Hand-over after the visit to the fibre-optics assembler.

They build and run their own alignment stations, repair them in-house, and want a motorised ball screw linear stage as the standard axis. They expect 500 a year and will pay about €900 each.

**Work.** The table is 60 mm square and the travel 50 mm. The stage lies flat and carries 10 kg, whose weight may act anywhere up to the table's edge. It pushes 100 N, measured at the table top, at 20 mm/s. Their controllers count full steps, and a step must be no coarser than 2.5 µm. They want a million double strokes before running parts are changed.

**Fit.** The table top must be 30 mm above the bench plate, as all their optics are set to that height. Nothing may stand above it, because fixtures overhang the drive. The space is 260 mm long and 75 mm wide, without the mated plug. Bench screws are M4, 50 mm apart across and 50 and 100 mm apart along. Fixtures use eight M4 on a 50 mm square or eight M3 on a 32 mm square.

**Electrics.** The controllers are in place: 24 V drivers for five-phase steppers at 1.2 A a phase, a 5 V sensor supply, and one cable with a 12-pin push-pull plug (M11 x 0.75 panel thread). They expect a signal at each end of the travel and a reference signal. A broken wire must read as an end. People catch the cable, so the socket must stand a 30 N sideways tug.

**Use and repair.** Rooms are dry and clean. Operators must be able to move the table by hand with the current off. A motor driven into the end of travel must do no damage. Technicians want to change a motor without soldering and without disturbing the fixture on the table.

**Design reasoning**

The load case comes first. Ten kilograms at the table's edge is 98 N × 30 mm = 2.9 N m of pitch. The 100 N thrust acts at the table top while the screw pulls lower down, so it adds to that. The height of 30 mm then decides most of the layout.

**Thirty millimetres for everything**

I put the screw axis at 15 mm, halfway up. A 28 mm motor then stands between 1 and 29 mm. A 35 mm frame needs 17.5 mm each way and would foul the bench. Folding the motor alongside makes 60 + 28 = 88 mm of width, against 75 allowed. In line, the base (163), bearing block (17), coupling gap (18), motor plate (7), motor (32) and knob with its gap (14.5) add up to 251.5 mm, which fits. The thrust's lever is 15 mm, so it adds 1.5 N m and the worst pitch is 4.4 N m.

Crossed rollers are the obvious low guide. With 50 mm of travel their cage may be only 60 − 25 = 35 mm long, and it stands 12.5 mm off centre at each end. A load at the table's edge would then hang 25 mm beyond the last roller. Recirculating balls keep a full 60 mm row under the table everywhere. Two bought 7 mm guides would fit, but their 17 mm blocks leave only half a millimetre on each side of a 25 mm nut bracket, and the base would still need ground seats. So the table itself becomes the ball block, straddling two rails that are part of the base.

**Balls on flat flanks**

Each side has 37 balls of 3.5 mm. A circuit is 2 × (60 + 3π) = 139 mm, so about 16 lie in the loaded row at a time, some 13 of them clear of its flared and crowned ends. A gothic-arch groove would bear far more, but it needs a formed wheel. At €900 a stage I choose 90 degree vees, whose four flat flanks a straight wheel can grind. The balls are picked 0.002 mm oversize for preload.

I estimate 9 N at a contact with 10 kg centred and 22 N with it at the edge. For a ball on a flat, p = (6FE*²/π³R²)^⅓ gives about 2,000 and 2,600 MPa. With the load at a corner and the thrust's pitch added, I estimate 34 N, which gives about 3,100 MPa. A raceway dents at about 4,200 MPa, so I allow 5 N m of pitch.

That asks for hard steel. Base and table are milled from 100Cr6, induction hardened to 60 HRC at the raceways, ground and nickel-plated, which is enough for dry rooms. The balls return through 3.9 mm bores in the table, with 1.25 mm of wall outside them. Moulded acetal caps turn the balls round, and one cap design serves both ends, so 1,000 a year share a tool. Loose half-spools form the inside of each turn. A wire keeps the balls in when the table is off its rails, and a nitrile wiper under a thin spring-steel plate closes each end.

**One turn, one millimetre**

The five-phase motor makes 500 steps a turn. A 2 mm lead would give 4 µm, and a 1 mm lead gives 2 µm at 1,200 rpm. Thrust takes 100 N × 1 mm / (2π × 0.9) = 0.018 N m. With 0.010 for the worst drag and 0.002 for acceleration, I need 0.030 N m. The motor gives 0.052 at creep speed. I assume 0.045 at 1,200 rpm, a factor of 1.5, but that is 10,000 steps a second and must be measured.

A million double strokes are 10⁸ turns, so the screw needs 100 N × 100^⅓ = 464 N of dynamic rating. The bought 6 x 1 ground screw has 550. That leaves 550 / 100^⅓ − 100 = 18 N for the nut's preload and the guide's drag, which aren't in the sum yet. Two angular contact bearings, back to back, hold it at the motor end. A far bearing would cost another bored block. As a cantilever 142.5 mm long on a 5.36 mm root, the screw whirls at about 190 Hz against 20 turns a second, so its far end stays free.

Motor and screw each have their own bearings, so a rigid coupling would fight them. A double disc coupling takes 0.6 N m and 0.05 mm of offset. Sockets, posts and motor may add up to about 0.1 mm, so the motor plate floats 0.1 mm each way on the spigots of two posts and is centred on the screw at assembly. A closed housing would hide the coupling's front clamp, and posts leave it open.

**The ends of the travel**

Slot sensors trip 1 mm past each end, and urethane buffers are met 1 mm later. Stopping from 20 mm/s in 0.1 s takes 1 mm. The outputs conduct while the beam is clear, so a broken wire reads as an end. Straight on 5 V the sensors' LEDs would burn out, so each has a 330 Ω resistor in series on its board. With about 1.2 V across the LED, that sets 3.8 V / 330 Ω = 11.5 mA. A stalled motor pushes 2π × 0.9 × 0.052 N m / 1 mm, about 295 N, which should press a buffer in by about 1.2 of its 2.15 mm.

That force could also crush a finger between table and bearing block, where there is no guard. On a 140 mm base the gap would close to 5.3 mm at the buffer, so base and screw are 23 mm longer at the motor end. This leaves 5.3 − 2.15 + 23 = 26.15 mm even with the buffer pressed back to its screw's head, against the 25 mm of ISO 13854 for a finger. The longer screw costs more.

**Making the rest**

At 500 a year a casting tool for the block and motor plate would not spare the precise boring, so both are milled from 6061. Nut bracket and bearing retainer are milled from 303 stainless; posts, collar, locknut and stop sleeves are turned from it. Connector panel, cover and flags are laser-cut 304, bent where needed. Screw, bearings, coupling, motor, balls, receptacle and sensors are bought.

No cable moves. Five motor cores run from the receptacle to a plug at the motor. Six sensor cores pass through a 10 x 4 mm tunnel in the bearing block to a board in the channel. The far sensor's lead lies in a covered groove in the floor.

**Putting it together, and taking the motor off**

The near board, lead cover and near stop go into the base. The table is filled with balls, capped, wired and given its nut and screw, then slid on from the far end, and the far stop follows. The block with its bearings goes over the screw's journal onto two dowels, then collar and locknut. With the table at the motor end, the nut's flange is tightened where it has centred itself. The far board, the motor plate (centred with a sleeve), the wired connector, the motor with its coupling, the knob and the cover finish it.

To change a motor, a technician pulls its plug, loosens the front clamp, takes out two long screws from the rear and draws the motor off. Table and fixture stay put.

**Check against the hand-over note**

- Table 60 mm, travel 50 mm: met, with 54 mm between buffers.
- 10 kg to the edge: met by calculation, 4.4 N m with full thrust against 5 allowed, and 3,100 MPa at a corner against 4,200. A push applied above the table top uses up that margin.
- 100 N at 20 mm/s: to be tested, as it rests on the assumed torque.
- Full step: met, 2 µm.
- A million double strokes: not shown yet for the screw. If preload and drag take more than the 18 N left, it needs a higher rating; guide and bearings to be tested.
- Table top at 30 mm: met; the end caps are the next highest at 29.7 mm.
- Space: met, 251.5 x 67.6 mm over knob and cover screw.
- Hole patterns: met, with M4 on 50 mm and M3 on 32 mm squares in the table, and M4 bench holes 50 mm apart across, 50 and 100 mm along. M3 fixture screws may enter only 3.5 mm.
- Drivers and plug: the 1.2 A motor and the 12-pin M11 x 0.75 socket match, but the buyer must still give the pin order of the cable.
- End and reference signals, broken wire: all three sensors are drawn, with a series resistor for each sensor's LED, and a broken wire stops conduction as an end does. Their least output at 11.5 mA must be compared with what the controllers' inputs draw; if it is too low, amplified sensors are needed.
- 30 N tug: to be tested. I estimate 160 MPa in the 1.5 mm panel.
- Moving by hand: met by the knob, as the worst drag of 0.010 N m takes about 1 N at its 19 mm rim. It has no slip clutch, and 0.1 N m pushes over 0.5 kN, so it must not be forced against a buffer. This hazard stays open until the knob gets a clutch or the stops are worked out for that force.
- Driving into the end: to be tested.
- Motor change: met.
- Price: not costed. Flat-flank grinding, the free screw end and the single cap tool serve it.

One more point remains. Base, table and ball gauge are matched, so a worn guide is changed as a set.

design.py (build123d, millimetres) builds the pieces and their assembly, and ends with product, the parts list, where each made piece names the folder of its shop programs. Its other words: bodies: what moves as one, the first standing still; joins: how the copies of a body hold; joints: a tree, each at 0 in the pose drawn; stops: copies that meet at the end of a range; couples: gears, screws, belts and cables; cables: drawn only; order: each copy with the way it comes from, and how far; show: about six seconds of the product at work; stands: false if it is held, hung or bolted down; mounted: what a wall, door or bench holds; carries: the load of its use; yearly: how many are made in a year; spec: the ratings, loads, sizes and flows of such a product; drives: what moves each axis; tools: tool points with their payload; unit: two parts of one bought reducer or screw. Part 1 of 2:

FILE: design.py
"""Motorised ball screw stage: 60 mm table on a recirculating ball guide, 50 mm travel, five-phase stepper."""
from math import cos, pi, sin

from build123d import *


# The stage runs along y with its motor at -y. Heights count from the underside of the base.
AXIS_Z = 15  # ball screw and motor
TRAVEL, TRIP, OVERRUN = 50, 1, 2  # the limits trip, and the buffers are met, this far past each end of the travel
TABLE_Y = -3
EDGE = 0.3  # broken edges and lead-ins
PITCH = {1.6: 0.35, 2: 0.4, 2.5: 0.45, 3: 0.5, 4: 0.7}  # ISO coarse threads
CLEAR = {1.6: 1.8, 2: 2.4, 2.5: 2.9, 3: 3.4, 4: 4.5}  # ISO 273 medium clearance holes
SLIP = 0.02  # a reamed hole that slides over its pin or shaft is this much over size
MOUTH = 0.4  # a tapped hole is countersunk this much over its size

# Base
BASE_W, BASE_L, BASE_Y, FLANGE_H = 60, 163, -11.5, 13  # it reaches far enough toward the motor to leave 25 for a finger behind the table
RAIL_IN, RAIL_OUT, RAIL_TOP = 14.5, 20.5, 23.5
FLOOR_Z, FLOOR_R = 7, 3
ROOT_R = 0.5  # inside corners of the hardened pieces
LAND_W, LAND_DROP = 2.5, 0.3  # low land along each flange
MOUNT_D, MOUNT_BORE, MOUNT_SINK = CLEAR[4], 8, 4.5  # for ISO 4762 M4
MOUNT_HOLES = [(x, y) for x in (-25, 25) for y in (-50, -25, 25, 50)]
BASE_SIDE_Y, BASE_SIDE_Z, BASE_SIDE_TAP = (-55, -40, -7.5, 7.5, 40, 55), 5, 4  # M2.5 for outside sensors
DUCT_X, DUCT_W, DUCT_DEEP, DUCT_L = 10.5, 2, 2, 82  # groove for the far sensor's lead
DUCT_CROSS = 5.4  # cross slot under the lead's solder joints
DUCT_SCREWS = [(6.5, -22), (6.5, 22)]
HOLLOW_W, HOLLOW_DEEP = 40, 2  # relief that leaves two ground pads under the mounting holes
HOLLOW_END, HOLLOW_R = -81, 9  # it ends short of the lower block screws
FLOOR_T = FLOOR_Z - HOLLOW_DEEP

# Ball guide
BALL_D, BALL_X, BALL_Z, BALLS = 3.5, 20.8, 20.5, 37  # loaded row and balls in a circuit
PRELOAD = 0.002  # the balls are this much larger than the room between opposite flanks
FLANK = (BALL_D - PRELOAD) / 2
ENTRY, ENTRY_L = 0.3, 1.5  # every raceway flares at its ends, wider than the turn that feeds it
CROWN, CROWN_L = 0.01, 4  # behind the flare the table's raceways are crowned, so that a ball takes its load gradually
RAIL_EASES, TABLE_EASES = [(0, ENTRY), (ENTRY_L, 0)], [(0, ENTRY), (ENTRY_L, CROWN), (ENTRY_L + CROWN_L, 0)]
TURN_R, RETURN_D = 3, 3.9  # turn in the caps and return bore
TURN_X, RETURN_X = BALL_X + TURN_R, BALL_X + 2 * TURN_R
RELIEF_W, RELIEF_REACH = 1, 2.95  # slot at each raceway's root, for the wheel and the retaining wire
WIRE_D, WIRE_X, WIRE_HOOK_X, WIRE_HOOK_H, WIRE_BEND = 0.6, 18.65, 22, 3, 0.9
GUIDE_R, GUIDE_PIN_R, GUIDE_L, GUIDE_PLAY = 2.1, 1.2, 6, 0.03  # half spool that the balls turn round

# Table
TABLE_W, TABLE_L, TABLE_LOW, TABLE_TOP = 60, 60, 17, 30
SADDLE_X, ROOF_Z = 21.1, 24
RING = [(u, v) for u in (-1, 0, 1) for v in (-1, 0, 1) if u or v]
TABLE_M4, TABLE_M4_TAP = [(25 * u, 25 * v) for u, v in RING], 4.5
TABLE_M3, TABLE_M3_TAP = [(16 * u, 16 * v) for u, v in RING], 4.4  # blind, so that no payload screw reaches a rail; screws enter 3.5 at most
TABLE_SIDE_Y, TABLE_SIDE_Z, TABLE_SIDE_TAP = (-5, 5), 26, 4.5  # M3 for an outside flag
M3_BORE, M3_SINK = 6, 3.3  # counterbore for ISO 4762 M3

# End caps
CAP_W, CAP_LOW, CAP_TOP, CAP_T = 59.4, 17.5, 29.7, 5.7
CAP_RIM, CAP_DRAFT = 0.9, 0.6
CAP_SCREWS, CAP_TAP, CAP_BORE, CAP_GRIP = [(-20.5, 26.8), (20.5, 26.8)], 4, 3.4, 3  # sunk under the wiper
WIPER_SCREWS, WIPER_PILOT = [(-25, 27), (25, 27)], 1.25  # they form their thread in the cap
CAP_PEGS, PEG_D, PEG_L, PEG_HOLE = [(-12, 27), (12, 27)], 2, 1.8, 2.1
CAP_CORES, CORE_H, CORE_DEEP = [(-15.7, 3.6), (-5.3, 9.4), (5.3, 9.4), (15.7, 3.6)], 2.5, 4  # middle and length of each core-out
SCOOP_R, SCOOP_FROM = 1.4, 2.8  # lip that lifts the balls out of the rail
HOOK_W, HOOK_DEEP = 0.7, 0.55  # groove for the wire's hook, which the wiper presses home
WIPER_T, WIPER_LAP, KEEPER_T, KEEPER_GAP = 0.5, 0.15, 0.3, 0.6  # the lip is drawn into the rails that it presses on
BOSS_W, BOSS_H, BOSS_PLAY = 3.4, 0.4, 0.3  # the wiper screws clamp on bosses, which leave the wiper squeezed by a fifth
WIPER_TOP = CAP_TOP - CAP_RIM - 0.1
WIRE_HALF = TABLE_L / 2 + CAP_T - HOOK_DEEP + WIRE_D / 2

# Ball screw 6 x 1 with flanged nut
SCREW_D, LEAD, SCREW_TIP_Y = 6, 1, 47
SCREW_GROOVE_R, SCREW_PITCH_R = 0.42, 3.1
SHOULDER_D, SHOULDER_L = 7.5, 3
JOURNAL_D, JOURNAL_L, LOCK_PITCH, LOCK_END = 5, 8.5, 0.5, 15.5
DRIVE_D, DRIVE_END = 4, 23.3
TIP_SLOT_W, TIP_SLOT_DEEP = 1, 1.5  # a screwdriver holds the screw here while the locknut is tightened
NUT_D, NUT_L, NUT_FLANGE_D, NUT_FLANGE_T, NUT_HOLES = 11, 14.5, 23, 3.5, [(-8.5, 0), (8.5, 0)]
BRACKET_W, BRACKET_L, BRACKET_Y, BRACKET_LOW, BRACKET_MOUTH = 25, 13, -1.5, 9.5, 7
NUT_FLOAT = 0.2  # all round the nut, so that it centres itself on the screw before its flange is tightened
STRIKER_LOW, STRIKER_TOP = 7.5, 9.1  # the left leg, which meets the buffers, and its toe under the flange
BRACKET_SCREWS, BRACKET_TAP, NUT_TAP = [(x, y) for x in (-9, 9) for y in (-4, 4)], 5.6, 6  # thread depths
NEST_W, NEST_L, NEST_R, NEST_DEEP = 27.6, BRACKET_L + 0.05, 1, 0.8  # pocket for the bracket in the table's roof
NEST_Y = BRACKET_Y + (BRACKET_L - NEST_L) / 2  # the face that carries the nut's flange bears on its far wall, square to the raceways
BRACKET_TOP = ROOF_Z + NEST_DEEP

# Stops
# Urethane of 95 Shore A: a stalled motor's 295 N presses it in about 1.2, of the 2.15 that it stands proud of the screw's head.
BUFFER_D, BUFFER_H, STOP_X = 10, 3.8, -7
SLEEVE_D, SLEEVE_PLAY, SLEEVE_SEAT, SLEEVE_BORE = 5, 0.15, 1.2, 3.2  # sunk in the floor, so that the screw takes no shear
STOPS = [(STOP_X, -TRAVEL / 2 - OVERRUN + BRACKET_Y - BRACKET_L / 2 - BUFFER_D / 2),
         (STOP_X, TRAVEL / 2 + OVERRUN + BRACKET_Y + BRACKET_L / 2 + NUT_FLANGE_T + BUFFER_D / 2)]

# Bearing block. On the pieces along the screw, X runs across, Y up from the axis and Z toward the knob.
BLOCK_W, BLOCK_LOW, BLOCK_TOP, BLOCK_L, BLOCK_CHAMFER, BLOCK_HEEL = 50, 0.5, 26, 17, 5, 3.5
BLOCK_SCREWS, BLOCK_TAP = [(-17.5, 2), (17.5, 2), (-13, -11), (13, -11)], 8
DOWELS, DOWEL_D, DOWEL_L, DOWEL_IN = [(-22.5, -7.5), (22.5, -7.5)], 2.5, 8, 5
DOWEL_GRIP, DOWEL_OUT, DOWEL_DRILL, DOWEL_CHIPS = 0.02, 3.2, 2.3, 1  # press in the base, depth in the block, drill and its run-on
BEARING_D, BEARING_W, BEARING_LIP, LIP_T = 13, 4, 11, 1.5
RECESS_D = 14.5
RETAINER_W, RETAINER_H, RETAINER_R, RETAINER_T, RETAINER_BORE, RETAINER_RING = 19, 15, 3, 2, 8, 12.9
RETAINER_SPIGOT, RETAINER_GAP, POCKET_DEEP, POCKET_PLAY = 1.3, 0.3, 4.5, 0.2  # the gap leaves the clamp force on the outer rings
RETAINER_SCREWS, RETAINER_TAP = [(x, y) for x in (-7, 7) for y in (-5, 5)], 4.8
SEAT_FROM = POCKET_DEEP - RETAINER_GAP + RETAINER_SPIGOT
SEAT_TO = SEAT_FROM + 2 * BEARING_W
WAY_X, WAY_Z, WAY_W, WAY_H = 4, 4.3, 10, 4  # tunnel that passes the sensor lead with its plug
WELL_L, WELL_R = 7.5, 2.2  # well in the channel's floor that leads down to it
STRIP_X, STRIP_L, COVER_T = (3.5, 11.5), 62, 0.5  # cover over the groove in the floor
COLLAR_L, COLLAR_BORE = 2, 5.03
LOCKNUT_AF, LOCKNUT_D, LOCKNUT_T, LOCK_SET_Z = 12, 14, 5, 3
PAD_D, PAD_T = 1.9, 0.8

# Coupling, posts and motor plate
COUPLING_D, HUB_L, DISC_GAP, COUPLING_Y = 16, 7.5, 0.8, -114.3
DISC_RING = 2  # between two disc packs, which together take 0.05 of parallel offset
COUPLING_L = 2 * (HUB_L + DISC_GAP) + DISC_RING
SLIT_W, SLIT_Z, CLAMP_AT, DISC_BOLT_R = 0.4, 4.7, (-1.8, 4.8, 2.4), 5.6
POSTS, POST_D, POST_L = [(-17, -5.5), (17, -5.5)], 6, 18
POST_IN, POST_TAP, POST_SINK = 6, 7.2, 5.5  # each post stands one diameter deep in the block
SPIGOT_D, SPIGOT_L, SPIGOT_SEAT = 4.5, 1.5, 1.7  # seats in the plate for the posts' spigots
SPIGOT_FLOAT = 0.1  # the plate shifts this far each way on the spigots, to be centred on the ball screw
PLATE_W, PLATE_H, PLATE_T = 41, 29, 7
INDEX_HOLES = [(-18.5, POSTS[0][1] + y) for y in (-4.3, 4.3)]  # M2, for an index sensor

# Motor: 28 mm frame with its standard 22 pilot, 23 screw square and 5 shaft
MOTOR_W, MOTOR_CORNER, FRONT_L, STACK_L, REAR_L = 28, 1, 7, 17.5, 7.5
MOTOR_L = FRONT_L + STACK_L + REAR_L
PILOT_D, PILOT_H = 22, 1.5
MOTOR_HOLES = [(x, y) for x in (-11.5, 11.5) for y in (-11.5, 11.5)]
MOTOR_TIES = [(x, y) for x, y in MOTOR_HOLES if x == y]
MOTOR_SCREWS = [(x, y) for x, y in MOTOR_HOLES if x != y]  # these two run right through the motor into the plate
SHAFT_D, SHAFT_FLAT, SHAFT_FRONT, SHAFT_REAR = 5, 2, 11, 10
ROTOR_D, COIL_ROOM, MOTOR_BEARING_Z = 15, 24, (0, 27)
TIE_SINK, TIE_L, THROUGH_L = 2, 28, 35
OUTLET_X, OUTLET_H, OUTLET_L, BUSH_L = 19, 15, 5.5, 2
BUSH_Z = MOTOR_L - OUTLET_L - BUSH_L
MOTOR_PLUG_X, MOTOR_PLUG_W, MOTOR_PLUG_IN, MOTOR_PLUG_OUT = (14.6, 17.4), 11.6, 5, 2  # five ways at 2 mm pitch
KNOB_D, KNOB_L, KNOB_HUB_D, KNOB_HUB_L, KNOB_GAP, KNOB_EDGE = 19, 13.5, 12, 7, 1, 0.6
KNOB_BORE_L, KNOB_SET_Z, KNURLS, KNURL_DEEP = 10, 3.5, 60, 0.25  # depth of the bore

# Receptacle: 12-pin push-pull, size 10 shell with M11 x 0.75 panel thread
SOCKET_X, SOCKET_Z, SOCKET_D, SOCKET_OUT, SOCKET_IN, SOCKET_HOLE = 27.5, 18, 11, 7.5, 5.5, 11.1
SOCKET_NUT_AF, SOCKET_NUT_T, CUP_END = 13, 2, 8.5
SOCKET_FLAT = 10.2  # the HR10A size 10 mounting hole over its flat, which keeps the shell from turning
STANDOFFS, STANDOFF_L, STANDOFF_AF, STANDOFF_STUD, STANDOFF_TAP = [(17.5, 2), (17.5, 8)], 5, 4, 3, 4.5
PANEL_T, PANEL_LEFT, PANEL_RIGHT, PANEL_LOW, PANEL_TOP = 1.5, 14.5, 35.5, 7, 26.5
FOOT_X, NOTCH_Z, FOOT_SCREWS = (22, 35), 10.7, [(25, 11.3), (32, 11.3)]  # the panel's foot, and its screws from the panel's outer face
HOOD_T, HOOD_LEFT, HOOD_RIGHT, HOOD_L, HOOD_GAP = 0.8, 20.7, 36, 16, 0.2
HOOD_Y = PANEL_T + HOOD_GAP
FOOT_L = HOOD_Y + HOOD_L
LEDGE_X, LEDGE_LOW, LEDGE_R = HOOD_RIGHT - HOOD_T, 2.5, 1.5  # arm of the motor plate under the foot, which takes a pull on the plug
HOOD_FLAP_LOW, HOOD_SCREW, HOOD_TAB = 17.2, (8.4, 4.7), 7  # the cover's tab is screwed to the arm's end
GROMMET_D, GROMMET_HOLE, GROMMET_LIP, GROMMET_IN = 5.6, 4, 0.8, 1.1  # each snaps into a keyhole, its centre this far from the edge
MOTOR_GROMMET, SENSOR_GROMMET = (19, NOTCH_Z + GROMMET_IN), (28.5, 15)  # in the panel, and in the lip at the foot's end
LIP_TOP = SENSOR_GROMMET[1] + GROMMET_IN
MOTOR_LEAD_D, SENSOR_LEAD_D = 2.4, 1.8

# Sensors and flags
FLAG_X, FLAG_Y, FLAG_HOLES = 8, (-17.5, 24.5), (-2.5, 2.5)
FLAG_L, FLAG_T, FLAG_HEEL, FLAG_REACH, FLAG_DROP = 10, 0.5, 3, 3.2, 11.8
SENSOR_X, SENSOR_W, SENSOR_L, SENSOR_H, SENSOR_SLOT, SENSOR_FLOOR = 10.6, 5.5, 4, 5.7, 3, 1.5
NEAR_LIMIT_Y = FLAG_Y[0] - FLAG_L / 2 - TRAVEL / 2 - TRIP
FAR_LIMIT_Y = FLAG_Y[1] + FLAG_L / 2 + TRAVEL / 2 + TRIP
HOME_Y = NEAR_LIMIT_Y + 5.5
RESISTORS = [(5, NEAR_LIMIT_Y), (5, HOME_Y), (SENSOR_X, FAR_LIMIT_Y - 5)]  # one in series with each sensor's LED
BOARD_T, SPACER_T, BOARD_HOLE = 0.8, 1, 2.2
BOARD_Z = FLOOR_Z + SPACER_T
BOARD_TOP = BOARD_Z + BOARD_T
NEAR_SCREW, NEAR_BOARD, NEAR_HEADER = (7.5, -53), (-1, -62.5, 13.5, -36.5), (8.5, -59)
FAR_SCREW, FAR_BOARD, FAR_HEADER = (4.5, 53), (-1, 42.5, 13.5, 58), (10, 46)
LEAD_HOLES, LEAD_HOLE_D = [(DUCT_X + x, -38) for x in (-1.6, 0, 1.6)], 0.6
SPACER_BOX = (-7, -9, 4, 4)
HEADER_H, HEADER_BACK, HEADER_MOUTH, PLUG_OUT = 2.9, 1.7, 2.6, 2.4  # JST SH side entry, 1 mm pitch

# Stations along the axis
BLOCK_Y = BASE_Y - BASE_L / 2
SEAT_Y = BLOCK_Y - SEAT_FROM
LOCKNUT_Y = BLOCK_Y - SEAT_TO - COLLAR_L
PLATE_Y = BLOCK_Y - BLOCK_L - POST_L
MOTOR_Y = PLATE_Y - PLATE_T
PANEL_Y = MOTOR_Y - STANDOFF_L - PANEL_T  # its outer face
KNOB_Y = MOTOR_Y - MOTOR_L - KNOB_GAP

UP = (Align.CENTER, Align.CENTER, Align.MIN)
CUT = Mode.SUBTRACT


def rod(d, z0, z1, mode=Mode.ADD):
    """A cylinder from z0 to z1 at each current location."""
    with Locations((0, 0, z0)):
        Cylinder(d / 2, z1 - z0, align=UP, mode=mode)


def slab(x0, y0, z0, x1, y1, z1, mode=Mode.ADD):
    """A box between two corners."""
    with Locations((x0, y0, z0)):
        Box(x1 - x0, y1 - y0, z1 - z0, align=Align.MIN, mode=mode)


def span(x0, y0, x1, y1, mode=Mode.ADD):
    """A rectangle between two corners."""
    with Locations((x0, y0)):
        Rectangle(x1 - x0, y1 - y0, align=Align.MIN, mode=mode)


def lead_in(d, size=EDGE):
    """A 45 degree chamfer in the mouth of a hole that runs down from each current location."""
    with Locations((0, 0, -size - 0.1)):
        Cone(d / 2 - 0.1, d / 2 + size, size + 0.1, align=UP, mode=CUT)


def drill_depth(size, thread):
    """How deep the core hole of a blind thread goes."""
    return thread + 1.6 * PITCH[size]


def tapped(size, thread, through=False):
    """A tapped hole down from each current location."""
    rod(size, -thread, 0, CUT)
    if not through:
        rod(size - PITCH[size], -drill_depth(size, thread), 0, CUT)
    lead_in(size, MOUTH / 2)


def counterbored(size, bore, sink, depth):
    """A screw's clearance hole and the room for its head, down from each current location."""
    rod(CLEAR[size], -depth, 0, CUT)
    rod(bore, -sink, 0, CUT)


def dowel_hole(d, depth):
    """A reamed hole down from each current location; the pin stops where the reaming ends."""
    rod(d, -depth, 0, CUT)
    rod(DOWEL_DRILL, -depth - DOWEL_CHIPS, 0, CUT)
    lead_in(DOWEL_D)


def face_at(origin, out):
    """A place on a face whose normal is out."""
    return Plane(origin=origin, z_dir=out).location


def raceway(ease):
    """The room for a loaded row, between four flanks: two lie in a rail, two in the table. ease sets the flanks back."""
    with BuildSketch() as room:
        Rectangle(2 * (FLANK + ease), 2 * (FLANK + ease), rotation=45)
    return room.sketch


def raceways(length, eases):
    """Both raceways with their reliefs. eases: (distance from each end, how far the flanks are set back there)."""
    half = [(length / 2 - back, ease) for back, ease in eases]
    with BuildPart() as grooves:
        for y, ease in half + [(-y, ease) for y, ease in reversed(half)]:
            with BuildSketch(Plane.XZ.offset(y)), Locations((BALL_X, BALL_Z)):
                add(raceway(ease))
        loft(ruled=True)
        with Locations((BALL_X, 0, BALL_Z)):
            Box(2 * RELIEF_REACH, length, RELIEF_W)
        mirror(about=Plane.YZ)
    return grooves.part


def ball_centres():
    """One circuit: along the rail, round the far cap, back through the bore and round the near cap."""
    half = TABLE_L + pi * TURN_R
    for k in range(BALLS):
        leg, s = divmod(k * 2 * half / BALLS, half)
        turn, way = max(s - TABLE_L, 0) / TURN_R, 1 - 2 * leg
        yield TURN_X - way * TURN_R * cos(turn), way * (min(s, TABLE_L) - TABLE_L / 2 + TURN_R * sin(turn)), BALL_Z


# ---------------------------------------------------------------- guide

def make_base():
    with BuildPart() as base:
        with BuildSketch(Plane.XZ.offset(-BASE_Y)) as section:
            span(-BASE_W / 2, 0, BASE_W / 2, FLANGE_H - LAND_DROP)
            span(LAND_W - BASE_W / 2, 0, BASE_W / 2 - LAND_W, FLANGE_H)
            span(-RAIL_OUT, 0, RAIL_OUT, RAIL_TOP)
            span(-RAIL_IN, FLOOR_Z, RAIL_IN, RAIL_TOP, CUT)
            fillet(section.vertices().filter_by_position(Axis.Y, FLOOR_Z - 0.1, FLOOR_Z + 0.1), FLOOR_R)
            fillet([v for v in section.vertices() if abs(abs(v.X) - RAIL_OUT) + abs(v.Y - FLANGE_H) < 0.1], ROOT_R)
            chamfer([v for v in section.vertices() if v.Y > RAIL_TOP - 0.1 or abs(v.X) > BASE_W / 2 - 0.1], EDGE)
        extrude(amount=BASE_L / 2, both=True)
        add(Pos(0, BASE_Y, 0) * raceways(BASE_L, RAIL_EASES), mode=CUT)
        with BuildSketch() as hollow:
            span(-HOLLOW_W / 2, HOLLOW_END, HOLLOW_W / 2, BASE_L)
            fillet(hollow.vertices(), HOLLOW_R)
        extrude(amount=HOLLOW_DEEP, mode=CUT)
        with BuildSketch(Plane.XY.offset(WAY_Z - WAY_H / 2)), Locations((WAY_X, BLOCK_Y)):
            RectangleRounded(WAY_W, 2 * WELL_L, WELL_R)
        extrude(amount=FLOOR_Z, mode=CUT)
        with BuildSketch(Plane.XY.offset(FLOOR_Z)):
            with Locations((DUCT_X, 0)):
                SlotOverall(DUCT_L, DUCT_W, rotation=90)
            with Locations(LEAD_HOLES[1]):
                SlotOverall(DUCT_CROSS, DUCT_W)
        extrude(amount=DUCT_DEEP, both=True, mode=CUT)
        with Locations(*[(x, y, FLANGE_H) for x, y in MOUNT_HOLES]):
            counterbored(4, MOUNT_BORE, MOUNT_SINK, FLANGE_H)
        with Locations(*[(x, y, FLOOR_Z) for x, y in (NEAR_SCREW, FAR_SCREW, *DUCT_SCREWS)]):
            tapped(2, FLOOR_T, through=True)
        with Locations(*[(x, y, FLOOR_Z - SLEEVE_SEAT) for x, y in STOPS]):
            rod(SLEEVE_D, 0, SLEEVE_SEAT, CUT)
            tapped(3, FLOOR_T - SLEEVE_SEAT, through=True)
        with Locations(*[face_at((-BASE_W / 2, y, BASE_SIDE_Z), (-1, 0, 0)) for y in BASE_SIDE_Y]):
            tapped(2.5, BASE_SIDE_TAP)
        with Locations(*[face_at((x, BLOCK_Y, AXIS_Z + z), (0, -1, 0)) for x, z in BLOCK_SCREWS]):
            tapped(3, BLOCK_TAP)
        with Locations(*[face_at((x, BLOCK_Y, AXIS_Z + z), (0, -1, 0)) for x, z in DOWELS]):
            dowel_hole(DOWEL_D - DOWEL_GRIP, DOWEL_IN)
    return base.part


def make_table():
    deck = TABLE_TOP - ROOF_Z
    with BuildPart() as table:
        with BuildSketch(Plane.XZ) as section:
            span(-TABLE_W / 2, TABLE_LOW, TABLE_W / 2, TABLE_TOP)
            span(-SADDLE_X, TABLE_LOW, SADDLE_X, ROOF_Z, CUT)
            fillet(section.vertices().filter_by_position(Axis.Y, ROOF_Z - 0.1, ROOF_Z + 0.1), ROOT_R)
            with Locations((-RETURN_X, BALL_Z), (RETURN_X, BALL_Z)):
                Circle(RETURN_D / 2, mode=CUT)
        extrude(amount=TABLE_L / 2, both=True)
        chamfer(table.edges().group_by(Axis.Z)[-1], EDGE)
        add(raceways(TABLE_L, TABLE_EASES), mode=CUT)
        with BuildSketch(Plane.XY.offset(ROOF_Z)), Locations((0, BRACKET_Y)):
            RectangleRounded(NEST_W, NEST_L, NEST_R)
        extrude(amount=NEST_DEEP, mode=CUT)
        with Locations((0, 0, TABLE_TOP)):
            with Locations(*[p for p in TABLE_M4 if p[0]]):
                tapped(4, TABLE_M4_TAP)
            with Locations(*[p for p in TABLE_M4 if not p[0]]):
                tapped(4, deck, through=True)
            with Locations(*TABLE_M3):
                tapped(3, TABLE_M3_TAP)
            with Locations(*[(FLAG_X, y + step) for y in FLAG_Y for step in FLAG_HOLES]):
                tapped(2, deck, through=True)
            with Locations(*[(x, BRACKET_Y + y) for x, y in BRACKET_SCREWS]):
                counterbored(3, M3_BORE, M3_SINK, deck)
        with Locations(*[face_at((-TABLE_W / 2, y, TABLE_SIDE_Z), (-1, 0, 0)) for y in TABLE_SIDE_Y]):
            tapped(3, TABLE_SIDE_TAP)
        for end in (-1, 1):
            with Locations(*[face_at((x, end * TABLE_L / 2, z), (0, end, 0)) for x, z in CAP_SCREWS]):
                tapped(1.6, CAP_TAP)
            with Locations(*[face_at((x, end * TABLE_L / 2, z), (0, end, 0)) for x, z in CAP_PEGS]):
                rod(PEG_HOLE, -PEG_L - 0.5, 0, CUT)
                lead_in(PEG_HOLE)
            with Locations(*[face_at((x, end * TABLE_L / 2, BALL_Z), (0, end, 0)) for x in (-RETURN_X, RETURN_X)]):
                lead_in(RETURN_D, MOUTH / 2)
    return table.part


def ball_turns():
    """The two pockets in a cap's inner face: half a ring for the balls, open to the face, and the seat of the return guide."""
    with BuildPart() as turns:
        with BuildSketch():
            with Locations((TURN_X, BALL_Z)):
                SlotCenterToCenter(2 * TURN_R, RETURN_D)
                Rectangle(2 * GUIDE_PIN_R, GUIDE_L + 0.2)
            span(0, 0, TURN_X, CAP_TOP, CUT)
        revolve(axis=Axis((TURN_X, 0, 0), (0, -1, 0)), revolution_arc=180)
        mirror(about=Plane.YZ)
    return turns.part


def cap_core_outs():
    with BuildPart() as pockets:
        with BuildSketch():
            for x, length in CAP_CORES:
                with Locations((x, (ROOF_Z + CAP_TOP) / 2)):
                    RectangleRounded(length, CORE_H, 0.6)
        extrude(amount=CORE_DEEP, taper=1)
    return pockets.part


def make_end_cap():
    """Its inner face lies on z = 0, and y is the height in the stage."""
    with BuildPart() as cap:
        with BuildSketch() as section:
            span(-CAP_W / 2, CAP_LOW, CAP_W / 2, CAP_TOP)
            span(-SADDLE_X, CAP_LOW, SADDLE_X, ROOF_Z, CUT)
            fillet(section.vertices().filter_by_position(Axis.Y, ROOF_Z - 0.1, ROOF_Z + 0.1), ROOT_R)
        extrude(amount=CAP_T + BOSS_H + KEEPER_T, taper=CAP_DRAFT)
        slab(-CAP_W, 0, CAP_T, CAP_W, CAP_TOP - CAP_RIM, 2 * CAP_T, CUT)  # rebate for the wiper and its plate
        for x, y in WIPER_SCREWS:
            slab(x - BOSS_W / 2, y - BOSS_W / 2, CAP_T, x + BOSS_W / 2, CAP_TOP - CAP_RIM, CAP_T + BOSS_H)
        with BuildSketch(Plane.XY.offset(SCOOP_FROM)):
            with Locations((-BALL_X, BALL_Z), (BALL_X, BALL_Z)):
                Circle(SCOOP_R)
        extrude(amount=CAP_T - SCOOP_FROM)
        add(ball_turns(), mode=CUT)
        add(cap_core_outs(), mode=CUT)
        with BuildSketch(Plane.XY.offset(CAP_T)):
            span(WIRE_X, BALL_Z - HOOK_W / 2, WIRE_HOOK_X, BALL_Z + HOOK_W / 2)
            span(WIRE_HOOK_X - HOOK_W / 2, BALL_Z - HOOK_W / 2, WIRE_HOOK_X + HOOK_W / 2, BALL_Z + WIRE_HOOK_H + HOOK_W)
            fillet(vertices().sort_by_distance((WIRE_HOOK_X - HOOK_W / 2, BALL_Z + HOOK_W / 2))[0], WIRE_BEND - HOOK_W / 2)
            mirror(about=Plane.YZ)
        extrude(amount=-HOOK_DEEP, mode=CUT)
        with Locations(*[(x, y, -PEG_L) for x, y in CAP_PEGS]):
            Cone(PEG_D / 2 - 0.03, PEG_D / 2, PEG_L, align=UP)
        chamfer(cap.edges().group_by(Axis.Z)[0], EDGE)
        with Locations(*[(x, y, CAP_T) for x, y in CAP_SCREWS]):
            counterbored(1.6, CAP_BORE, CAP_T - CAP_GRIP, CAP_T)
        with Locations(*WIPER_SCREWS):
            rod(WIPER_PILOT, 0, CAP_T + BOSS_H, CUT)
    return cap.part


def make_return_guide():
    """Half a spool about Y; its flat face lies on the table's end."""
    with BuildPart() as guide:
        with BuildSketch():
            span(0, GUIDE_PLAY - RETURN_D / 2, GUIDE_R, RETURN_D / 2 - GUIDE_PLAY)
            span(0, -GUIDE_L / 2, GUIDE_PIN_R - GUIDE_PLAY, GUIDE_L / 2)
            with Locations((TURN_R, 0)):
                Circle(RETURN_D / 2, mode=CUT)
        revolve(axis=Axis((0, 0, 0), (0, -1, 0)), revolution_arc=180)
    return guide.part


def make_retaining_wire():
    reach = WIRE_HOOK_X - WIRE_X
    end = [(reach, WIRE_HALF, WIRE_HOOK_H), (reach, WIRE_HALF, 0), (0, WIRE_HALF, 0)]
    with BuildPart() as wire:
        with BuildLine():
            FilletPolyline(*end, *[(x, -y, z) for x, y, z in reversed(end)], radius=WIRE_BEND)
        with BuildSketch(Plane(origin=end[0])):
            Circle(WIRE_D / 2)
        sweep()
    return wire.part


def seal_outline(gap):
    """Wiper or wiper plate: it stands gap off the rails, or laps them, with a lobe in each groove."""
    with BuildSketch() as outline:
        span(-CAP_W / 2, CAP_LOW, CAP_W / 2, WIPER_TOP)
        span(-RAIL_OUT - gap, CAP_LOW, RAIL_OUT + gap, RAIL_TOP + gap, CUT)
        with Locations((-BALL_X, BALL_Z), (BALL_X, BALL_Z)):
            add(raceway(-gap))
        with Locations(*WIPER_SCREWS):
            Circle(CLEAR[1.6] / 2, mode=CUT)
    return outline.sketch


def make_wiper():
    with BuildPart() as wiper:
        extrude(seal_outline(-WIPER_LAP), amount=WIPER_T)
        notch = BOSS_W / 2 + BOSS_PLAY
        for x, y in WIPER_SCREWS:
            slab(x - notch, y - notch, 0, x + notch, CAP_TOP, WIPER_T, CUT)
    return wiper.part


def make_wiper_plate():
    with BuildPart() as plate:
        extrude(seal_outline(KEEPER_GAP), amount=KEEPER_T)
    return plate.part


def make_nut_bracket():
    """The nut's flange seats on z = 0."""
    with BuildPart() as bracket:
        with BuildSketch():
            span(-BRACKET_W / 2, BRACKET_LOW - AXIS_Z, BRACKET_W / 2, BRACKET_TOP - AXIS_Z)
            span(-BRACKET_W / 2, STRIKER_LOW - AXIS_Z, 0, 0)
            Circle(NUT_D / 2 + NUT_FLOAT, mode=CUT)
            span(-BRACKET_MOUTH / 2, -NUT_D, BRACKET_MOUTH / 2, 0, CUT)
        extrude(amount=BRACKET_L)
        chamfer(bracket.edges().group_by(Axis.Y)[-1], EDGE)
        slab(-BRACKET_W / 2, STRIKER_LOW - AXIS_Z, -NUT_FLANGE_T, -BRACKET_MOUTH / 2, STRIKER_TOP - AXIS_Z, 0)
        with Locations(*[face_at((x, y, 0), (0, 0, -1)) for x, y in NUT_HOLES]):
            tapped(2.5, NUT_TAP)
        with Locations(*[face_at((x, BRACKET_TOP - AXIS_Z, BRACKET_L / 2 + z), (0, 1, 0)) for x, z in BRACKET_SCREWS]):
            tapped(3, BRACKET_TAP)
    return bracket.part


def make_stop_sleeve():
    """The channel's floor lies on z = 0. The screw's head seats on its top and keeps the buffer on."""
    with BuildPart() as sleeve:
        rod(SLEEVE_D - SLEEVE_PLAY, -SLEEVE_SEAT, BUFFER_H)
        chamfer(sleeve.edges().group_by(Axis.Z)[0], EDGE)
        Hole(SLEEVE_BORE / 2)
    return sleeve.part


def make_buffer():
    with BuildPart() as buffer:
        rod(BUFFER_D, 0, BUFFER_H)
        rod(SLEEVE_D, 0, BUFFER_H, CUT)
    return buffer.part


# ---------------------------------------------------------------- screw support

def make_bearing_block():
    """Its face on the base lies on z = 0."""
    with BuildPart() as block:
        with BuildSketch() as section:
            span(-BLOCK_W / 2, BLOCK_LOW - AXIS_Z, BLOCK_W / 2, BLOCK_TOP - AXIS_Z)
            chamfer(section.vertices().group_by(Axis.Y)[0], BLOCK_HEEL)
            chamfer(section.vertices().group_by(Axis.Y)[-1], BLOCK_CHAMFER)
        extrude(amount=BLOCK_L)
        chamfer(block.edges().group_by(Axis.Z)[0] + block.edges().group_by(Axis.Z)[-1], EDGE)
        with BuildSketch():
            RectangleRounded(RETAINER_W + 2 * POCKET_PLAY, RETAINER_H + 2 * POCKET_PLAY, RETAINER_R + POCKET_PLAY)
            span(WAY_X - WAY_W / 2, WAY_Z - AXIS_Z, WAY_X + WAY_W / 2, 0)  # mouth of the tunnel
        extrude(amount=POCKET_DEEP, mode=CUT)
        rod(BEARING_D, 0, SEAT_TO, CUT)  # H7
        rod(BEARING_LIP, 0, BLOCK_L, CUT)
        rod(RECESS_D, SEAT_TO + LIP_T, BLOCK_L, CUT)
        with Locations(face_at((0, 0, POCKET_DEEP), (0, 0, -1))):
            lead_in(BEARING_D)
        with Locations(*[face_at((x, y, POCKET_DEEP), (0, 0, -1)) for x, y in RETAINER_SCREWS]):
            tapped(2, RETAINER_TAP)
        with Locations(*[(x, y, BLOCK_L) for x, y in BLOCK_SCREWS]):
            counterbored(3, M3_BORE, M3_SINK, BLOCK_L)
        with Locations(*[face_at((x, y, 0), (0, 0, -1)) for x, y in POSTS]):
            counterbored(3, M3_BORE, POST_SINK, BLOCK_L)
        with Locations(*[(x, y, BLOCK_L) for x, y in POSTS]):
            rod(POST_D + SLIP, -POST_IN, 0, CUT)
            lead_in(POST_D)
        with Locations(*[face_at((x, y, 0), (0, 0, -1)) for x, y in DOWELS]):
            dowel_hole(DOWEL_D + SLIP, DOWEL_OUT)
        with BuildSketch(), Locations((WAY_X, WAY_Z - AXIS_Z)):
            SlotOverall(WAY_W, WAY_H)
        extrude(amount=BLOCK_L, mode=CUT)
    return block.part


def make_bearing_retainer():
    with BuildPart() as retainer:
        with BuildSketch():
            RectangleRounded(RETAINER_W, RETAINER_H, RETAINER_R)
        extrude(amount=RETAINER_T)
        rod(RETAINER_RING, RETAINER_T, RETAINER_T + RETAINER_SPIGOT)
        rod(BEARING_LIP, RETAINER_T, RETAINER_T + RETAINER_SPIGOT, CUT)
        Hole(RETAINER_BORE / 2)
        with Locations(*RETAINER_SCREWS):
            Hole(CLEAR[2] / 2)
    return retainer.part


def make_collar():
    with BuildPart() as collar:
        rod(SHOULDER_D, 0, COLLAR_L)
        rod(COLLAR_BORE, 0, COLLAR_L, CUT)
    return collar.part


def make_locknut():
    with BuildPart() as nut:
        rod(LOCKNUT_D, 0, LOCKNUT_T)
        chamfer(nut.edges().filter_by(GeomType.CIRCLE), 3 * EDGE)
        with BuildSketch():
            RegularPolygon(LOCKNUT_AF / 2, 6, major_radius=False)
        extrude(amount=LOCKNUT_T, mode=Mode.INTERSECT)
        rod(JOURNAL_D, 0, LOCKNUT_T, CUT)  # M5 x 0.5
        with Locations(face_at((0, LOCKNUT_AF / 2, LOCK_SET_Z), (0, 1, 0))):
            rod(2.5, -LOCKNUT_AF / 2, 0, CUT)  # M2.5
    return nut.part


def make_thread_pad():
    with BuildPart() as pad:
        rod(PAD_D, 0, PAD_T)
    return pad.part


def make_post():
    with BuildPart() as post:
        rod(POST_D, -POST_IN, POST_L)  # cold-drawn bar, h9
        rod(SPIGOT_D - 2 * SPIGOT_FLOAT, POST_L, POST_L + SPIGOT_L)
        chamfer(post.edges().group_by(Axis.Z)[0], EDGE)
        chamfer(post.edges().group_by(Axis.Z)[-1], MOUTH / 2)
        with Locations(face_at((0, 0, -POST_IN), (0, 0, -1)), face_at((0, 0, POST_L + SPIGOT_L), (0, 0, 1))):
            tapped(3, POST_TAP)
    return post.part


def plate_outline():
    with BuildSketch() as outline:
        Rectangle(PLATE_W, PLATE_H)
        span(0, LEDGE_LOW - AXIS_Z, LEDGE_X, PANEL_LOW - AXIS_Z)
        fillet(outline.vertices().group_by(Axis.X)[1].sort_by(Axis.Y)[1:3], LEDGE_R)
    return outline.sketch


def make_motor_plate():
    """The posts' shoulders seat on z = 0, the motor on the other face."""
    with BuildPart() as plate:
        extrude(plate_outline(), amount=PLATE_T)
        chamfer(plate.edges().filter_by(Axis.Z, reverse=True), EDGE)
        rod(PILOT_D, 0, PLATE_T, CUT)  # H7
        with Locations((0, 0, PLATE_T)):
            lead_in(PILOT_D)
            with Locations(*POSTS):
                counterbored(3, M3_BORE, M3_SINK, PLATE_T)
            with Locations(*STANDOFFS, *INDEX_HOLES):
                tapped(2, STANDOFF_TAP)
            with Locations(*MOTOR_SCREWS):
                tapped(2.5, PLATE_T, through=True)
        with Locations(*[face_at((x, y, 0), (0, 0, -1)) for x, y in POSTS]):
            rod(SPIGOT_D, -SPIGOT_SEAT, 0, CUT)
            lead_in(SPIGOT_D, MOUTH / 2)
        with Locations(*[face_at((x, PANEL_LOW - AXIS_Z, PLATE_Y - PANEL_Y - y), (0, 1, 0)) for x, y in FOOT_SCREWS]):
            tapped(2.5, PANEL_LOW - LEDGE_LOW, through=True)
        with Locations(face_at((LEDGE_X, HOOD_SCREW[1] - AXIS_Z, PLATE_Y - PANEL_Y - HOOD_SCREW[0]), (1, 0, 0))):
            tapped(2, STANDOFF_TAP)
    return plate.part


def make_knob():
    with BuildPart() as knob:
        rod(KNOB_D, KNOB_HUB_L, KNOB_L)
        chamfer(knob.edges().filter_by(GeomType.CIRCLE), KNOB_EDGE)
        with BuildSketch(Plane.XY.offset(KNOB_HUB_L)):  # straight knurl
            with PolarLocations(KNOB_D / 2 + KNURL_DEEP, KNURLS):
                RegularPolygon(2 * KNURL_DEEP, 4)
        extrude(amount=KNOB_L, mode=CUT)
        rod(KNOB_HUB_D, 0, KNOB_HUB_L)
        chamfer(knob.edges().group_by(Axis.Z)[0], EDGE)
        with Locations(face_at((0, 0, 0), (0, 0, -1))):
            rod(SHAFT_D + SLIP, -KNOB_BORE_L, 0, CUT)
            lead_in(SHAFT_D)
        with Locations(face_at((0, KNOB_HUB_D / 2, KNOB_SET_Z), (0, 1, 0))):
            rod(3, -KNOB_HUB_D / 2, 0, CUT)  # M3
    return knob.part


# ---------------------------------------------------------------- sheet pieces and boards

def panel_outline(low):
    """The panel seen from the knob, with its foot drawn down to low."""
    with BuildSketch() as outline:
        span(PANEL_LEFT, NOTCH_Z, PANEL_RIGHT, PANEL_TOP)
        span(FOOT_X[0], low, FOOT_X[1], PANEL_TOP)
        with Locations(MOTOR_GROMMET):
            Circle(GROMMET_HOLE / 2, mode=CUT)
        with Locations(*[(x, AXIS_Z + z) for x, z in STANDOFFS]):
            Circle(CLEAR[2] / 2, mode=CUT)
    return outline.sketch


def socket_hole():
    """The receptacle's hole, with its flat below."""
    with BuildSketch() as hole:
        with Locations((SOCKET_X, SOCKET_Z)):
            Circle(SOCKET_HOLE / 2)
        span(PANEL_LEFT, 0, PANEL_RIGHT, SOCKET_Z + SOCKET_HOLE / 2 - SOCKET_FLAT, CUT)
    return hole.sketch


def make_connector_panel():
    """A channel of panel, foot and lip. Its outer face lies on y = 0; x and z are those of the stage."""
    with BuildPart() as panel:
        with BuildSketch(Plane.YZ) as section:
            span(0, PANEL_LOW, FOOT_L, PANEL_TOP)
            span(PANEL_T, PANEL_LOW + PANEL_T, FOOT_L - PANEL_T, PANEL_TOP, CUT)
            span(PANEL_T, LIP_TOP, FOOT_L, PANEL_TOP, CUT)
            fillet(section.vertices().group_by(Axis.Y)[1], PANEL_T)
            fillet(section.vertices().group_by(Axis.Y)[0], 2 * PANEL_T)
        extrude(amount=PANEL_RIGHT)
        with BuildSketch(Plane.XZ):
            add(panel_outline(PANEL_LOW))
        extrude(amount=-FOOT_L, mode=Mode.INTERSECT)
        with BuildSketch(Plane.XZ):
            add(socket_hole())
        extrude(amount=-PANEL_T, mode=CUT)
        with BuildSketch(Plane.XZ.offset(-FOOT_L)):  # the lip is as wide as the foot
            span(PANEL_LEFT, PANEL_LOW, FOOT_X[0], LIP_TOP)
            span(FOOT_X[1], PANEL_LOW, PANEL_RIGHT, LIP_TOP)
            with Locations(SENSOR_GROMMET):
                Circle(GROMMET_HOLE / 2)
        extrude(amount=PANEL_T, mode=CUT)
        with Locations(*FOOT_SCREWS):
            rod(CLEAR[2.5], PANEL_LOW, PANEL_LOW + PANEL_T, CUT)
    return panel.part


def make_connector_cover():
    """An angle over top and side, with a flap bent down in front. Its rear edge lies on y = 0."""
    bend, tab = 2 * HOOD_T, HOOD_SCREW[0] - HOOD_Y
    with BuildPart() as cover:
        with BuildSketch(Plane.XZ) as section:
            span(HOOD_LEFT, PANEL_LOW, HOOD_RIGHT, PANEL_TOP)
            span(HOOD_LEFT, PANEL_LOW, LEDGE_X, PANEL_TOP - HOOD_T, CUT)
            fillet(section.vertices().sort_by_distance((LEDGE_X, PANEL_TOP - HOOD_T))[0], HOOD_T)
            fillet(section.vertices().sort_by_distance((HOOD_RIGHT, PANEL_TOP))[0], bend)
        extrude(amount=bend + HOOD_GAP - HOOD_L)
        slab(LEDGE_X, 0, PANEL_LOW, HOOD_RIGHT, HOOD_L, PANEL_TOP - bend - HOOD_GAP)
        slab(LEDGE_X, tab - HOOD_TAB / 2, LEDGE_LOW - EDGE, HOOD_RIGHT, tab + HOOD_TAB / 2, PANEL_LOW)
        with BuildSketch(Plane.YZ.offset(HOOD_LEFT)) as flap:
            span(0, HOOD_FLAP_LOW, HOOD_L, PANEL_TOP)
            span(0, HOOD_FLAP_LOW, HOOD_L - HOOD_T, PANEL_TOP - HOOD_T, CUT)
            fillet(flap.vertices().sort_by_distance((HOOD_L - HOOD_T, PANEL_TOP - HOOD_T))[0], HOOD_T)
            fillet(flap.vertices().sort_by_distance((HOOD_L, PANEL_TOP))[0], bend)
        extrude(amount=HOOD_RIGHT - bend - HOOD_GAP - HOOD_LEFT)
        with Locations(face_at((LEDGE_X, tab, HOOD_SCREW[1]), (1, 0, 0))):
            rod(CLEAR[2], 0, HOOD_T, CUT)
    return cover.part


def make_flag():
    """It hangs under z = 0, with its holes on x = 0."""
    with BuildPart() as flag:
        with BuildSketch(Plane.XZ) as section:
            span(-FLAG_HEEL, -FLAG_DROP, FLAG_REACH, 0)
            span(-FLAG_HEEL, -FLAG_DROP, FLAG_REACH - FLAG_T, -FLAG_T, CUT)
            fillet(section.vertices().sort_by_distance((FLAG_REACH - FLAG_T, -FLAG_T))[0], FLAG_T)
            fillet(section.vertices().sort_by_distance((FLAG_REACH, 0))[0], 2 * FLAG_T)
        extrude(amount=FLAG_L / 2, both=True)
        with Locations(*[(0, y) for y in FLAG_HOLES]):
            rod(BOARD_HOLE, -FLAG_T, 0, CUT)
    return flag.part


def flat_piece(box, thickness, holes):
    """A flat rectangle with round corners; holes are (x, y, diameter)."""
    with BuildPart() as piece:
        with BuildSketch() as outline:
            span(*box)
            fillet(outline.vertices(), 1)
            for x, y, d in holes:
                with Locations((x, y)):
                    Circle(d / 2, mode=CUT)
        extrude(amount=thickness)
    return piece.part


def make_lead_cover():
    return flat_piece((STRIP_X[0], -STRIP_L / 2, STRIP_X[1], STRIP_L / 2), COVER_T, [(*p, CLEAR[2]) for p in DUCT_SCREWS])


def make_board_spacer():
    return flat_piece(SPACER_BOX, SPACER_T, [(0, 0, BOARD_HOLE)])


def make_home_board():
    return flat_piece(NEAR_BOARD, BOARD_T, [(*NEAR_SCREW, BOARD_HOLE), *[(*p, LEAD_HOLE_D) for p in LEAD_HOLES]])


def make_limit_board():
    return flat_piece(FAR_BOARD, BOARD_T, [(*FAR_SCREW, BOARD_HOLE)])


# ---------------------------------------------------------------- bought units

def make_ball_screw():
    """Its shoulder seats on z = 0; the thread runs to -z and the drive end to +z."""
    tip = SEAT_Y - SCREW_TIP_Y
    with BuildPart() as turn:
        with BuildLine():
            Helix(LEAD, LEAD, SCREW_PITCH_R)
        with BuildSketch(Plane.XZ), Locations((SCREW_PITCH_R, 0)):
            Circle(SCREW_GROOVE_R)
        sweep(is_frenet=True)
    with BuildPart() as screw:
        with Locations(Rot(0, 0, 90)):
            rod(SCREW_D, tip, -SHOULDER_L)
        slab(-TIP_SLOT_W / 2, -SCREW_D, tip, TIP_SLOT_W / 2, SCREW_D, tip + TIP_SLOT_DEEP, CUT)
        rod(SHOULDER_D, -SHOULDER_L, 0)
        rod(JOURNAL_D, 0, LOCK_END)
        chamfer(screw.edges().group_by(Axis.Z)[-1], EDGE)
        rod(DRIVE_D, LOCK_END, DRIVE_END)
        chamfer(screw.edges().group_by(Axis.Z)[-1], EDGE)
        with Locations(*[(0, 0, tip + (k - 1.25) * LEAD) for k in range(int((SCREW_TIP_Y - BLOCK_Y) / LEAD))]):
            add(turn.part, mode=CUT)
    return screw.part


def make_ball_nut():
    """Its flange seats on z = 0."""
    with BuildPart() as nut:
        with BuildSketch():
            Circle(NUT_FLANGE_D / 2)
            Rectangle(NUT_FLANGE_D, NUT_D, mode=Mode.INTERSECT)
            with Locations(*NUT_HOLES):
                Circle(CLEAR[2.5] / 2, mode=CUT)
        extrude(amount=-NUT_FLANGE_T)
        rod(NUT_D - 0.03, 0, NUT_L - NUT_FLANGE_T)
        chamfer(nut.edges().group_by(Axis.Z)[-1], 0.5)
        Hole(SCREW_D / 2 + 0.1)
        for k in range(3):  # ball return deflectors, sunk in the body
            with Locations(Rot(0, 0, 120 * k) * face_at((0, NUT_D / 2, 3 + 2.3 * k), (0, 1, 0))):
                rod(3.5, -0.6, 0, CUT)
    return nut.part


def make_inner_ring():
    with BuildPart() as ring:
        rod(7.6, 0, BEARING_W)
        Hole(JOURNAL_D / 2)
        with Locations((0, 0, BEARING_W / 2)):
            Torus(4.5, 1.02, mode=CUT)
    return ring.part


def make_outer_ring():
    """With its balls and cage. The thrust shoulder is at z = 0."""
    with BuildPart() as ring:
        rod(BEARING_D, 0, BEARING_W)
        chamfer(ring.edges().filter_by(GeomType.CIRCLE), 0.2)
        rod(10.3, 0, BEARING_W, CUT)
        rod(10.9, BEARING_W / 2 - 0.4, BEARING_W, CUT)
        with BuildSketch(Plane.XY.offset(0.6)):
            Circle(4.6)
            Circle(3.85, mode=CUT)
        extrude(amount=BEARING_W - 1.2)
        with Locations((0, 0, BEARING_W / 2)), PolarLocations(4.5, 9, 20):
            Sphere(1)
    return ring.part

def coupling_hub(bore):
    """A slit clamp hub. Its outer end lies on z = 0."""
    x, y, z = CLAMP_AT
    with BuildPart() as hub:
        rod(COUPLING_D, 0, HUB_L)
        Hole(bore / 2)
        chamfer(hub.edges().filter_by(GeomType.CIRCLE), 0.2)
        slab(-SLIT_W / 2, 0, 0, SLIT_W / 2, COUPLING_D, SLIT_Z, CUT)
        slab(-COUPLING_D, -3, SLIT_Z, COUPLING_D, COUPLING_D, SLIT_Z + SLIT_W, CUT)
        with Locations(face_at((x, y, z), (-1, 0, 0))):
            rod(4.1, 0, COUPLING_D, CUT)
            rod(2.2, x, 0, CUT)
            rod(2, -COUPLING_D, 0, CUT)
        with PolarLocations(DISC_BOLT_R, 2, 45):
            rod(1.6, HUB_L - 2.2, HUB_L, CUT)
        with PolarLocations(DISC_BOLT_R, 2, 135):
            rod(3.6, HUB_L - 1.6, HUB_L, CUT)
    return hub.part


def make_screw_hub():
    return coupling_hub(DRIVE_D)


def make_motor_hub():
    return coupling_hub(SHAFT_D)


def make_coupling_disc():
    """The middle ring with a disc pack on each side; two bolts of each pack go into its hub, and two into the ring."""
    pack, hub = (DISC_RING + DISC_GAP) / 2, DISC_RING / 2 + DISC_GAP
    with BuildPart() as disc:
        rod(COUPLING_D, -DISC_RING / 2, DISC_RING / 2)
        with Locations(Rot(0, 0, 0), Rot(0, 180, 0)):
            rod(COUPLING_D - 1, pack - 0.1, pack + 0.1)
            with PolarLocations(DISC_BOLT_R, 2, 135):
                rod(3, pack, hub)
                rod(1.6, hub, hub + 2)
            with PolarLocations(DISC_BOLT_R, 2, 45):
                rod(3, DISC_RING / 2, hub + 1.2)
        Hole(3.25)
    return disc.part


def motor_section():
    with BuildSketch() as section:
        Rectangle(MOTOR_W, MOTOR_W)
        chamfer(section.vertices(), MOTOR_CORNER)
        with Locations(*MOTOR_TIES):
            Circle(2.5 / 2, mode=CUT)
        with Locations(*MOTOR_SCREWS):
            Circle(CLEAR[2.5] / 2, mode=CUT)
    return section.sketch


def motor_plug_section(grip=0):
    """At the mouth of the motor's socket. Two cut corners key the plug."""
    with BuildSketch(Plane.XY.offset(BUSH_Z)) as section:
        span(MOTOR_PLUG_X[0], -MOTOR_PLUG_W / 2 - grip, MOTOR_PLUG_X[1], MOTOR_PLUG_W / 2 + grip)
        chamfer(section.vertices().group_by(Axis.X)[-1], 0.8)
    return section.sketch


def make_motor_front():
    with BuildPart() as bell:
        extrude(motor_section(), amount=FRONT_L)
        rod(PILOT_D - 0.03, -PILOT_H, 0)
        chamfer(bell.edges().group_by(Axis.Z)[0], EDGE)
        Hole(SHAFT_D / 2 + 1.5)
        rod(BEARING_D, MOTOR_BEARING_Z[0], FRONT_L, CUT)
        rod(COIL_ROOM, BEARING_W, FRONT_L, CUT)
    return bell.part


def make_motor_stator():
    with BuildPart() as stator:
        with BuildSketch(Plane.XY.offset(FRONT_L)):
            add(motor_section())
            Circle(COIL_ROOM / 2, mode=CUT)
            with PolarLocations(10, 10):  # ten poles, two for each phase
                Rectangle(6, 2.2)
            Circle(ROTOR_D / 2 + 0.1, mode=CUT)
        extrude(amount=STACK_L)
    return stator.part


def make_motor_winding():
    with BuildPart() as winding:
        with Locations((0, 0, FRONT_L + STACK_L / 2)), PolarLocations(9.9, 10):
            Box(3, 4.6, STACK_L + 3)
            Box(3, 2.2, STACK_L, mode=CUT)
        with BuildSketch(Plane.XY.offset(FRONT_L + STACK_L + 1.5)):  # the ring that joins the coils as a pentagon
            Circle(11.5)
            Circle(9, mode=CUT)
        extrude(amount=0.6)
    return winding.part


def make_motor_rear():
    with BuildPart() as bell:
        with BuildSketch(Plane.XY.offset(MOTOR_L - REAR_L)):
            add(motor_section())
        extrude(amount=REAR_L)
        slab(MOTOR_W / 2, -OUTLET_H / 2, MOTOR_L - 1, OUTLET_X, OUTLET_H / 2, MOTOR_L)
        slab(MOTOR_W / 2, 0.5 - OUTLET_H / 2, MOTOR_L - OUTLET_L, OUTLET_X - 0.7, OUTLET_H / 2 - 0.5, MOTOR_L)
        Hole(SHAFT_D / 2 + 1.5)
        rod(BEARING_D, 0, MOTOR_BEARING_Z[1] + BEARING_W + 0.3, CUT)
        rod(COIL_ROOM, 0, MOTOR_BEARING_Z[1], CUT)
        rod(26, MOTOR_L - 0.15, MOTOR_L, CUT)  # seat of the rating label
        with Locations(*MOTOR_HOLES):
            rod(6, MOTOR_L - TIE_SINK, MOTOR_L, CUT)
        extrude(motor_plug_section(), amount=MOTOR_PLUG_IN, mode=CUT)
    return bell.part


def make_motor_bush():
    """The mouth of the motor's socket."""
    with BuildPart() as bush:
        slab(MOTOR_W / 2, 1 - OUTLET_H / 2, BUSH_Z, OUTLET_X - 1, OUTLET_H / 2 - 1, BUSH_Z + BUSH_L)
        chamfer(bush.edges().filter_by(Axis.Z).group_by(Axis.X)[-1], 0.6)
        extrude(motor_plug_section(), amount=BUSH_L, mode=CUT)
    return bush.part


def make_motor_plug():
    with BuildPart() as plug:
        extrude(motor_plug_section(0.02), amount=MOTOR_PLUG_IN)  # its friction ribs grip the socket's sides
        extrude(motor_plug_section(0.5), amount=-MOTOR_PLUG_OUT)
    return plug.part


def make_motor_bearing():
    with BuildPart() as bearing:
        rod(BEARING_D, 0, BEARING_W)
        Hole(SHAFT_D / 2 + 0.02)
        with BuildSketch(Plane.XY, Plane.XY.offset(BEARING_W - 0.3)):  # shields
            Circle(5.4)
            Circle(3.6, mode=CUT)
        extrude(amount=0.3, mode=CUT)
    return bearing.part


def make_motor_washer():
    with BuildPart() as washer:
        rod(BEARING_D - 0.2, 0, 0.3)
        Hole(5.2)
    return washer.part


def make_motor_rotor():
    with BuildPart() as rotor:
        rod(SHAFT_D, -SHAFT_FRONT, MOTOR_L + SHAFT_REAR)
        chamfer(rotor.edges().filter_by(GeomType.CIRCLE), EDGE)
        rod(6.5, BEARING_W + 0.02, MOTOR_BEARING_Z[1] - 0.02)
        rod(ROTOR_D - 2, FRONT_L, FRONT_L + STACK_L)  # magnet between two pole cups
        rod(ROTOR_D, FRONT_L, FRONT_L + STACK_L / 2 - 1)
        rod(ROTOR_D, FRONT_L + STACK_L / 2 + 1, FRONT_L + STACK_L)
        slab(-SHAFT_D, SHAFT_FLAT, MOTOR_L + KNOB_GAP, SHAFT_D, SHAFT_D, MOTOR_L + SHAFT_REAR, CUT)
    return rotor.part


def contacts():
    """Nine contacts on a ring and three inside it."""
    return [*PolarLocations(3.1, 9, 270).local_locations, *PolarLocations(1.1, 3, 90).local_locations]


def make_receptacle_shell():
    """Its flange seats on z = 0."""
    with BuildPart() as shell:
        rod(SOCKET_D, -SOCKET_IN, SOCKET_OUT)
        chamfer(shell.edges().filter_by(GeomType.CIRCLE), EDGE)
        slab(-SOCKET_D, -SOCKET_D, -SOCKET_IN, SOCKET_D, SOCKET_HOLE - SOCKET_D / 2 - SOCKET_FLAT, 0, CUT)  # flat on the thread
        rod(14, 0, 1)
        Hole(4.2)
        rod(9.6, 2, SOCKET_OUT, CUT)
        slab(-0.6, 4.1, 2, 0.6, 5, SOCKET_OUT - 1)  # key
    return shell.part


def make_receptacle_insert():
    with BuildPart() as insert:
        rod(8.4, -SOCKET_IN - 1, 2)
        with Locations(*contacts()):
            Hole(0.3)
    return insert.part


def make_receptacle_pins():
    with BuildPart() as pins:
        with Locations(*contacts()):
            rod(0.6, -CUP_END, SOCKET_OUT - 2)
            rod(1, -CUP_END, -SOCKET_IN - 1)  # solder cups
    return pins.part


def make_panel_nut():
    with BuildPart() as nut:
        with BuildSketch():
            RegularPolygon(SOCKET_NUT_AF / 2, 6, major_radius=False, rotation=30)
            Circle(SOCKET_NUT_AF / 2 + 0.8, mode=Mode.INTERSECT)
            Circle(SOCKET_D / 2, mode=CUT)
        extrude(amount=SOCKET_NUT_T)
    return nut.part


def make_slot_sensor():
    with BuildPart() as sensor:
        Box(SENSOR_W, SENSOR_L, SENSOR_H, align=UP)
        slab(-SENSOR_SLOT / 2, -SENSOR_L, SENSOR_FLOOR, SENSOR_SLOT / 2, SENSOR_L, SENSOR_H, CUT)
    return sensor.part


def make_resistor():
    """Chip size 0603."""
    with BuildPart() as resistor:
        Box(1.6, 0.8, 0.45, align=UP)
    return resistor.part


def make_header(pins):
    with BuildPart() as header:
        slab(-pins / 2 - 1, -HEADER_MOUTH, 0, pins / 2 + 1, HEADER_BACK, HEADER_H)
        slab(-pins / 2 - 0.4, -HEADER_MOUTH, 0.5, pins / 2 + 0.4, 0.4, HEADER_H - 0.4, CUT)
    return header.part


def make_plug(pins):
    with BuildPart() as plug:
        slab(-pins / 2 - 0.42, -HEADER_MOUTH, 0.5, pins / 2 + 0.42, 0.3, HEADER_H - 0.4)  # its friction ribs grip the header's sides
        slab(-pins / 2 - 1, -HEADER_MOUTH - PLUG_OUT, 0.2, pins / 2 + 1, -HEADER_MOUTH, HEADER_H - 0.1)
    return plug.part


# ---------------------------------------------------------------- standard parts

CAP_HEAD = {1.6: (3, 1.5), 2: (3.8, 1.5), 2.5: (4.5, 2), 3: (5.5, 2.5)}  # ISO 4762: head and key
PAN_HEAD = {1.6: (3, 1.3), 2: (4, 1.6), 2.5: (4.5, 1.8)}  # head and its height


def shank(size, length):
    rod(size, -length, 0)
    chamfer(edges().group_by(Axis.Z)[0], 0.12 * size)


def hexagon(across, z):
    with BuildSketch(Plane.XY.offset(z)) as key:
        RegularPolygon(across / 2, 6, major_radius=False)
    return key.sketch


def make_cap_screw(size, length):
    head, key = CAP_HEAD[size]
    with BuildPart() as screw:
        shank(size, length)
        rod(head, 0, size)
        chamfer(screw.edges().group_by(Axis.Z)[-1], 0.1 * size)
        extrude(hexagon(key, size), amount=-0.55 * size, mode=CUT)
    return screw.part


def make_pan_screw(size, length):
    head, high = PAN_HEAD[size]
    with BuildPart() as screw:
        shank(size, length)
        rod(head, 0, high)
        fillet(screw.edges().group_by(Axis.Z)[-1], 0.5 * high)
        with BuildSketch(Plane.XY.offset(high)):
            Rectangle(0.55 * head, 0.14 * head)
            Rectangle(0.14 * head, 0.55 * head)
        extrude(amount=-0.6 * high, mode=CUT)
    return screw.part


def make_button_screw(length):
    """ISO 7380 M3."""
    with BuildPart() as screw:
        with BuildSketch(Plane.XZ):
            with BuildLine():
                Polyline((1.3, 1.65), (0, 1.65), (0, 0), (2.85, 0), (2.85, 0.25))
                RadiusArc((2.85, 0.25), (1.3, 1.65), -3)
            make_face()
        revolve(axis=Axis.Z)
        shank(3, length)
        extrude(hexagon(2, 1.65), amount=-1, mode=CUT)
    return screw.part
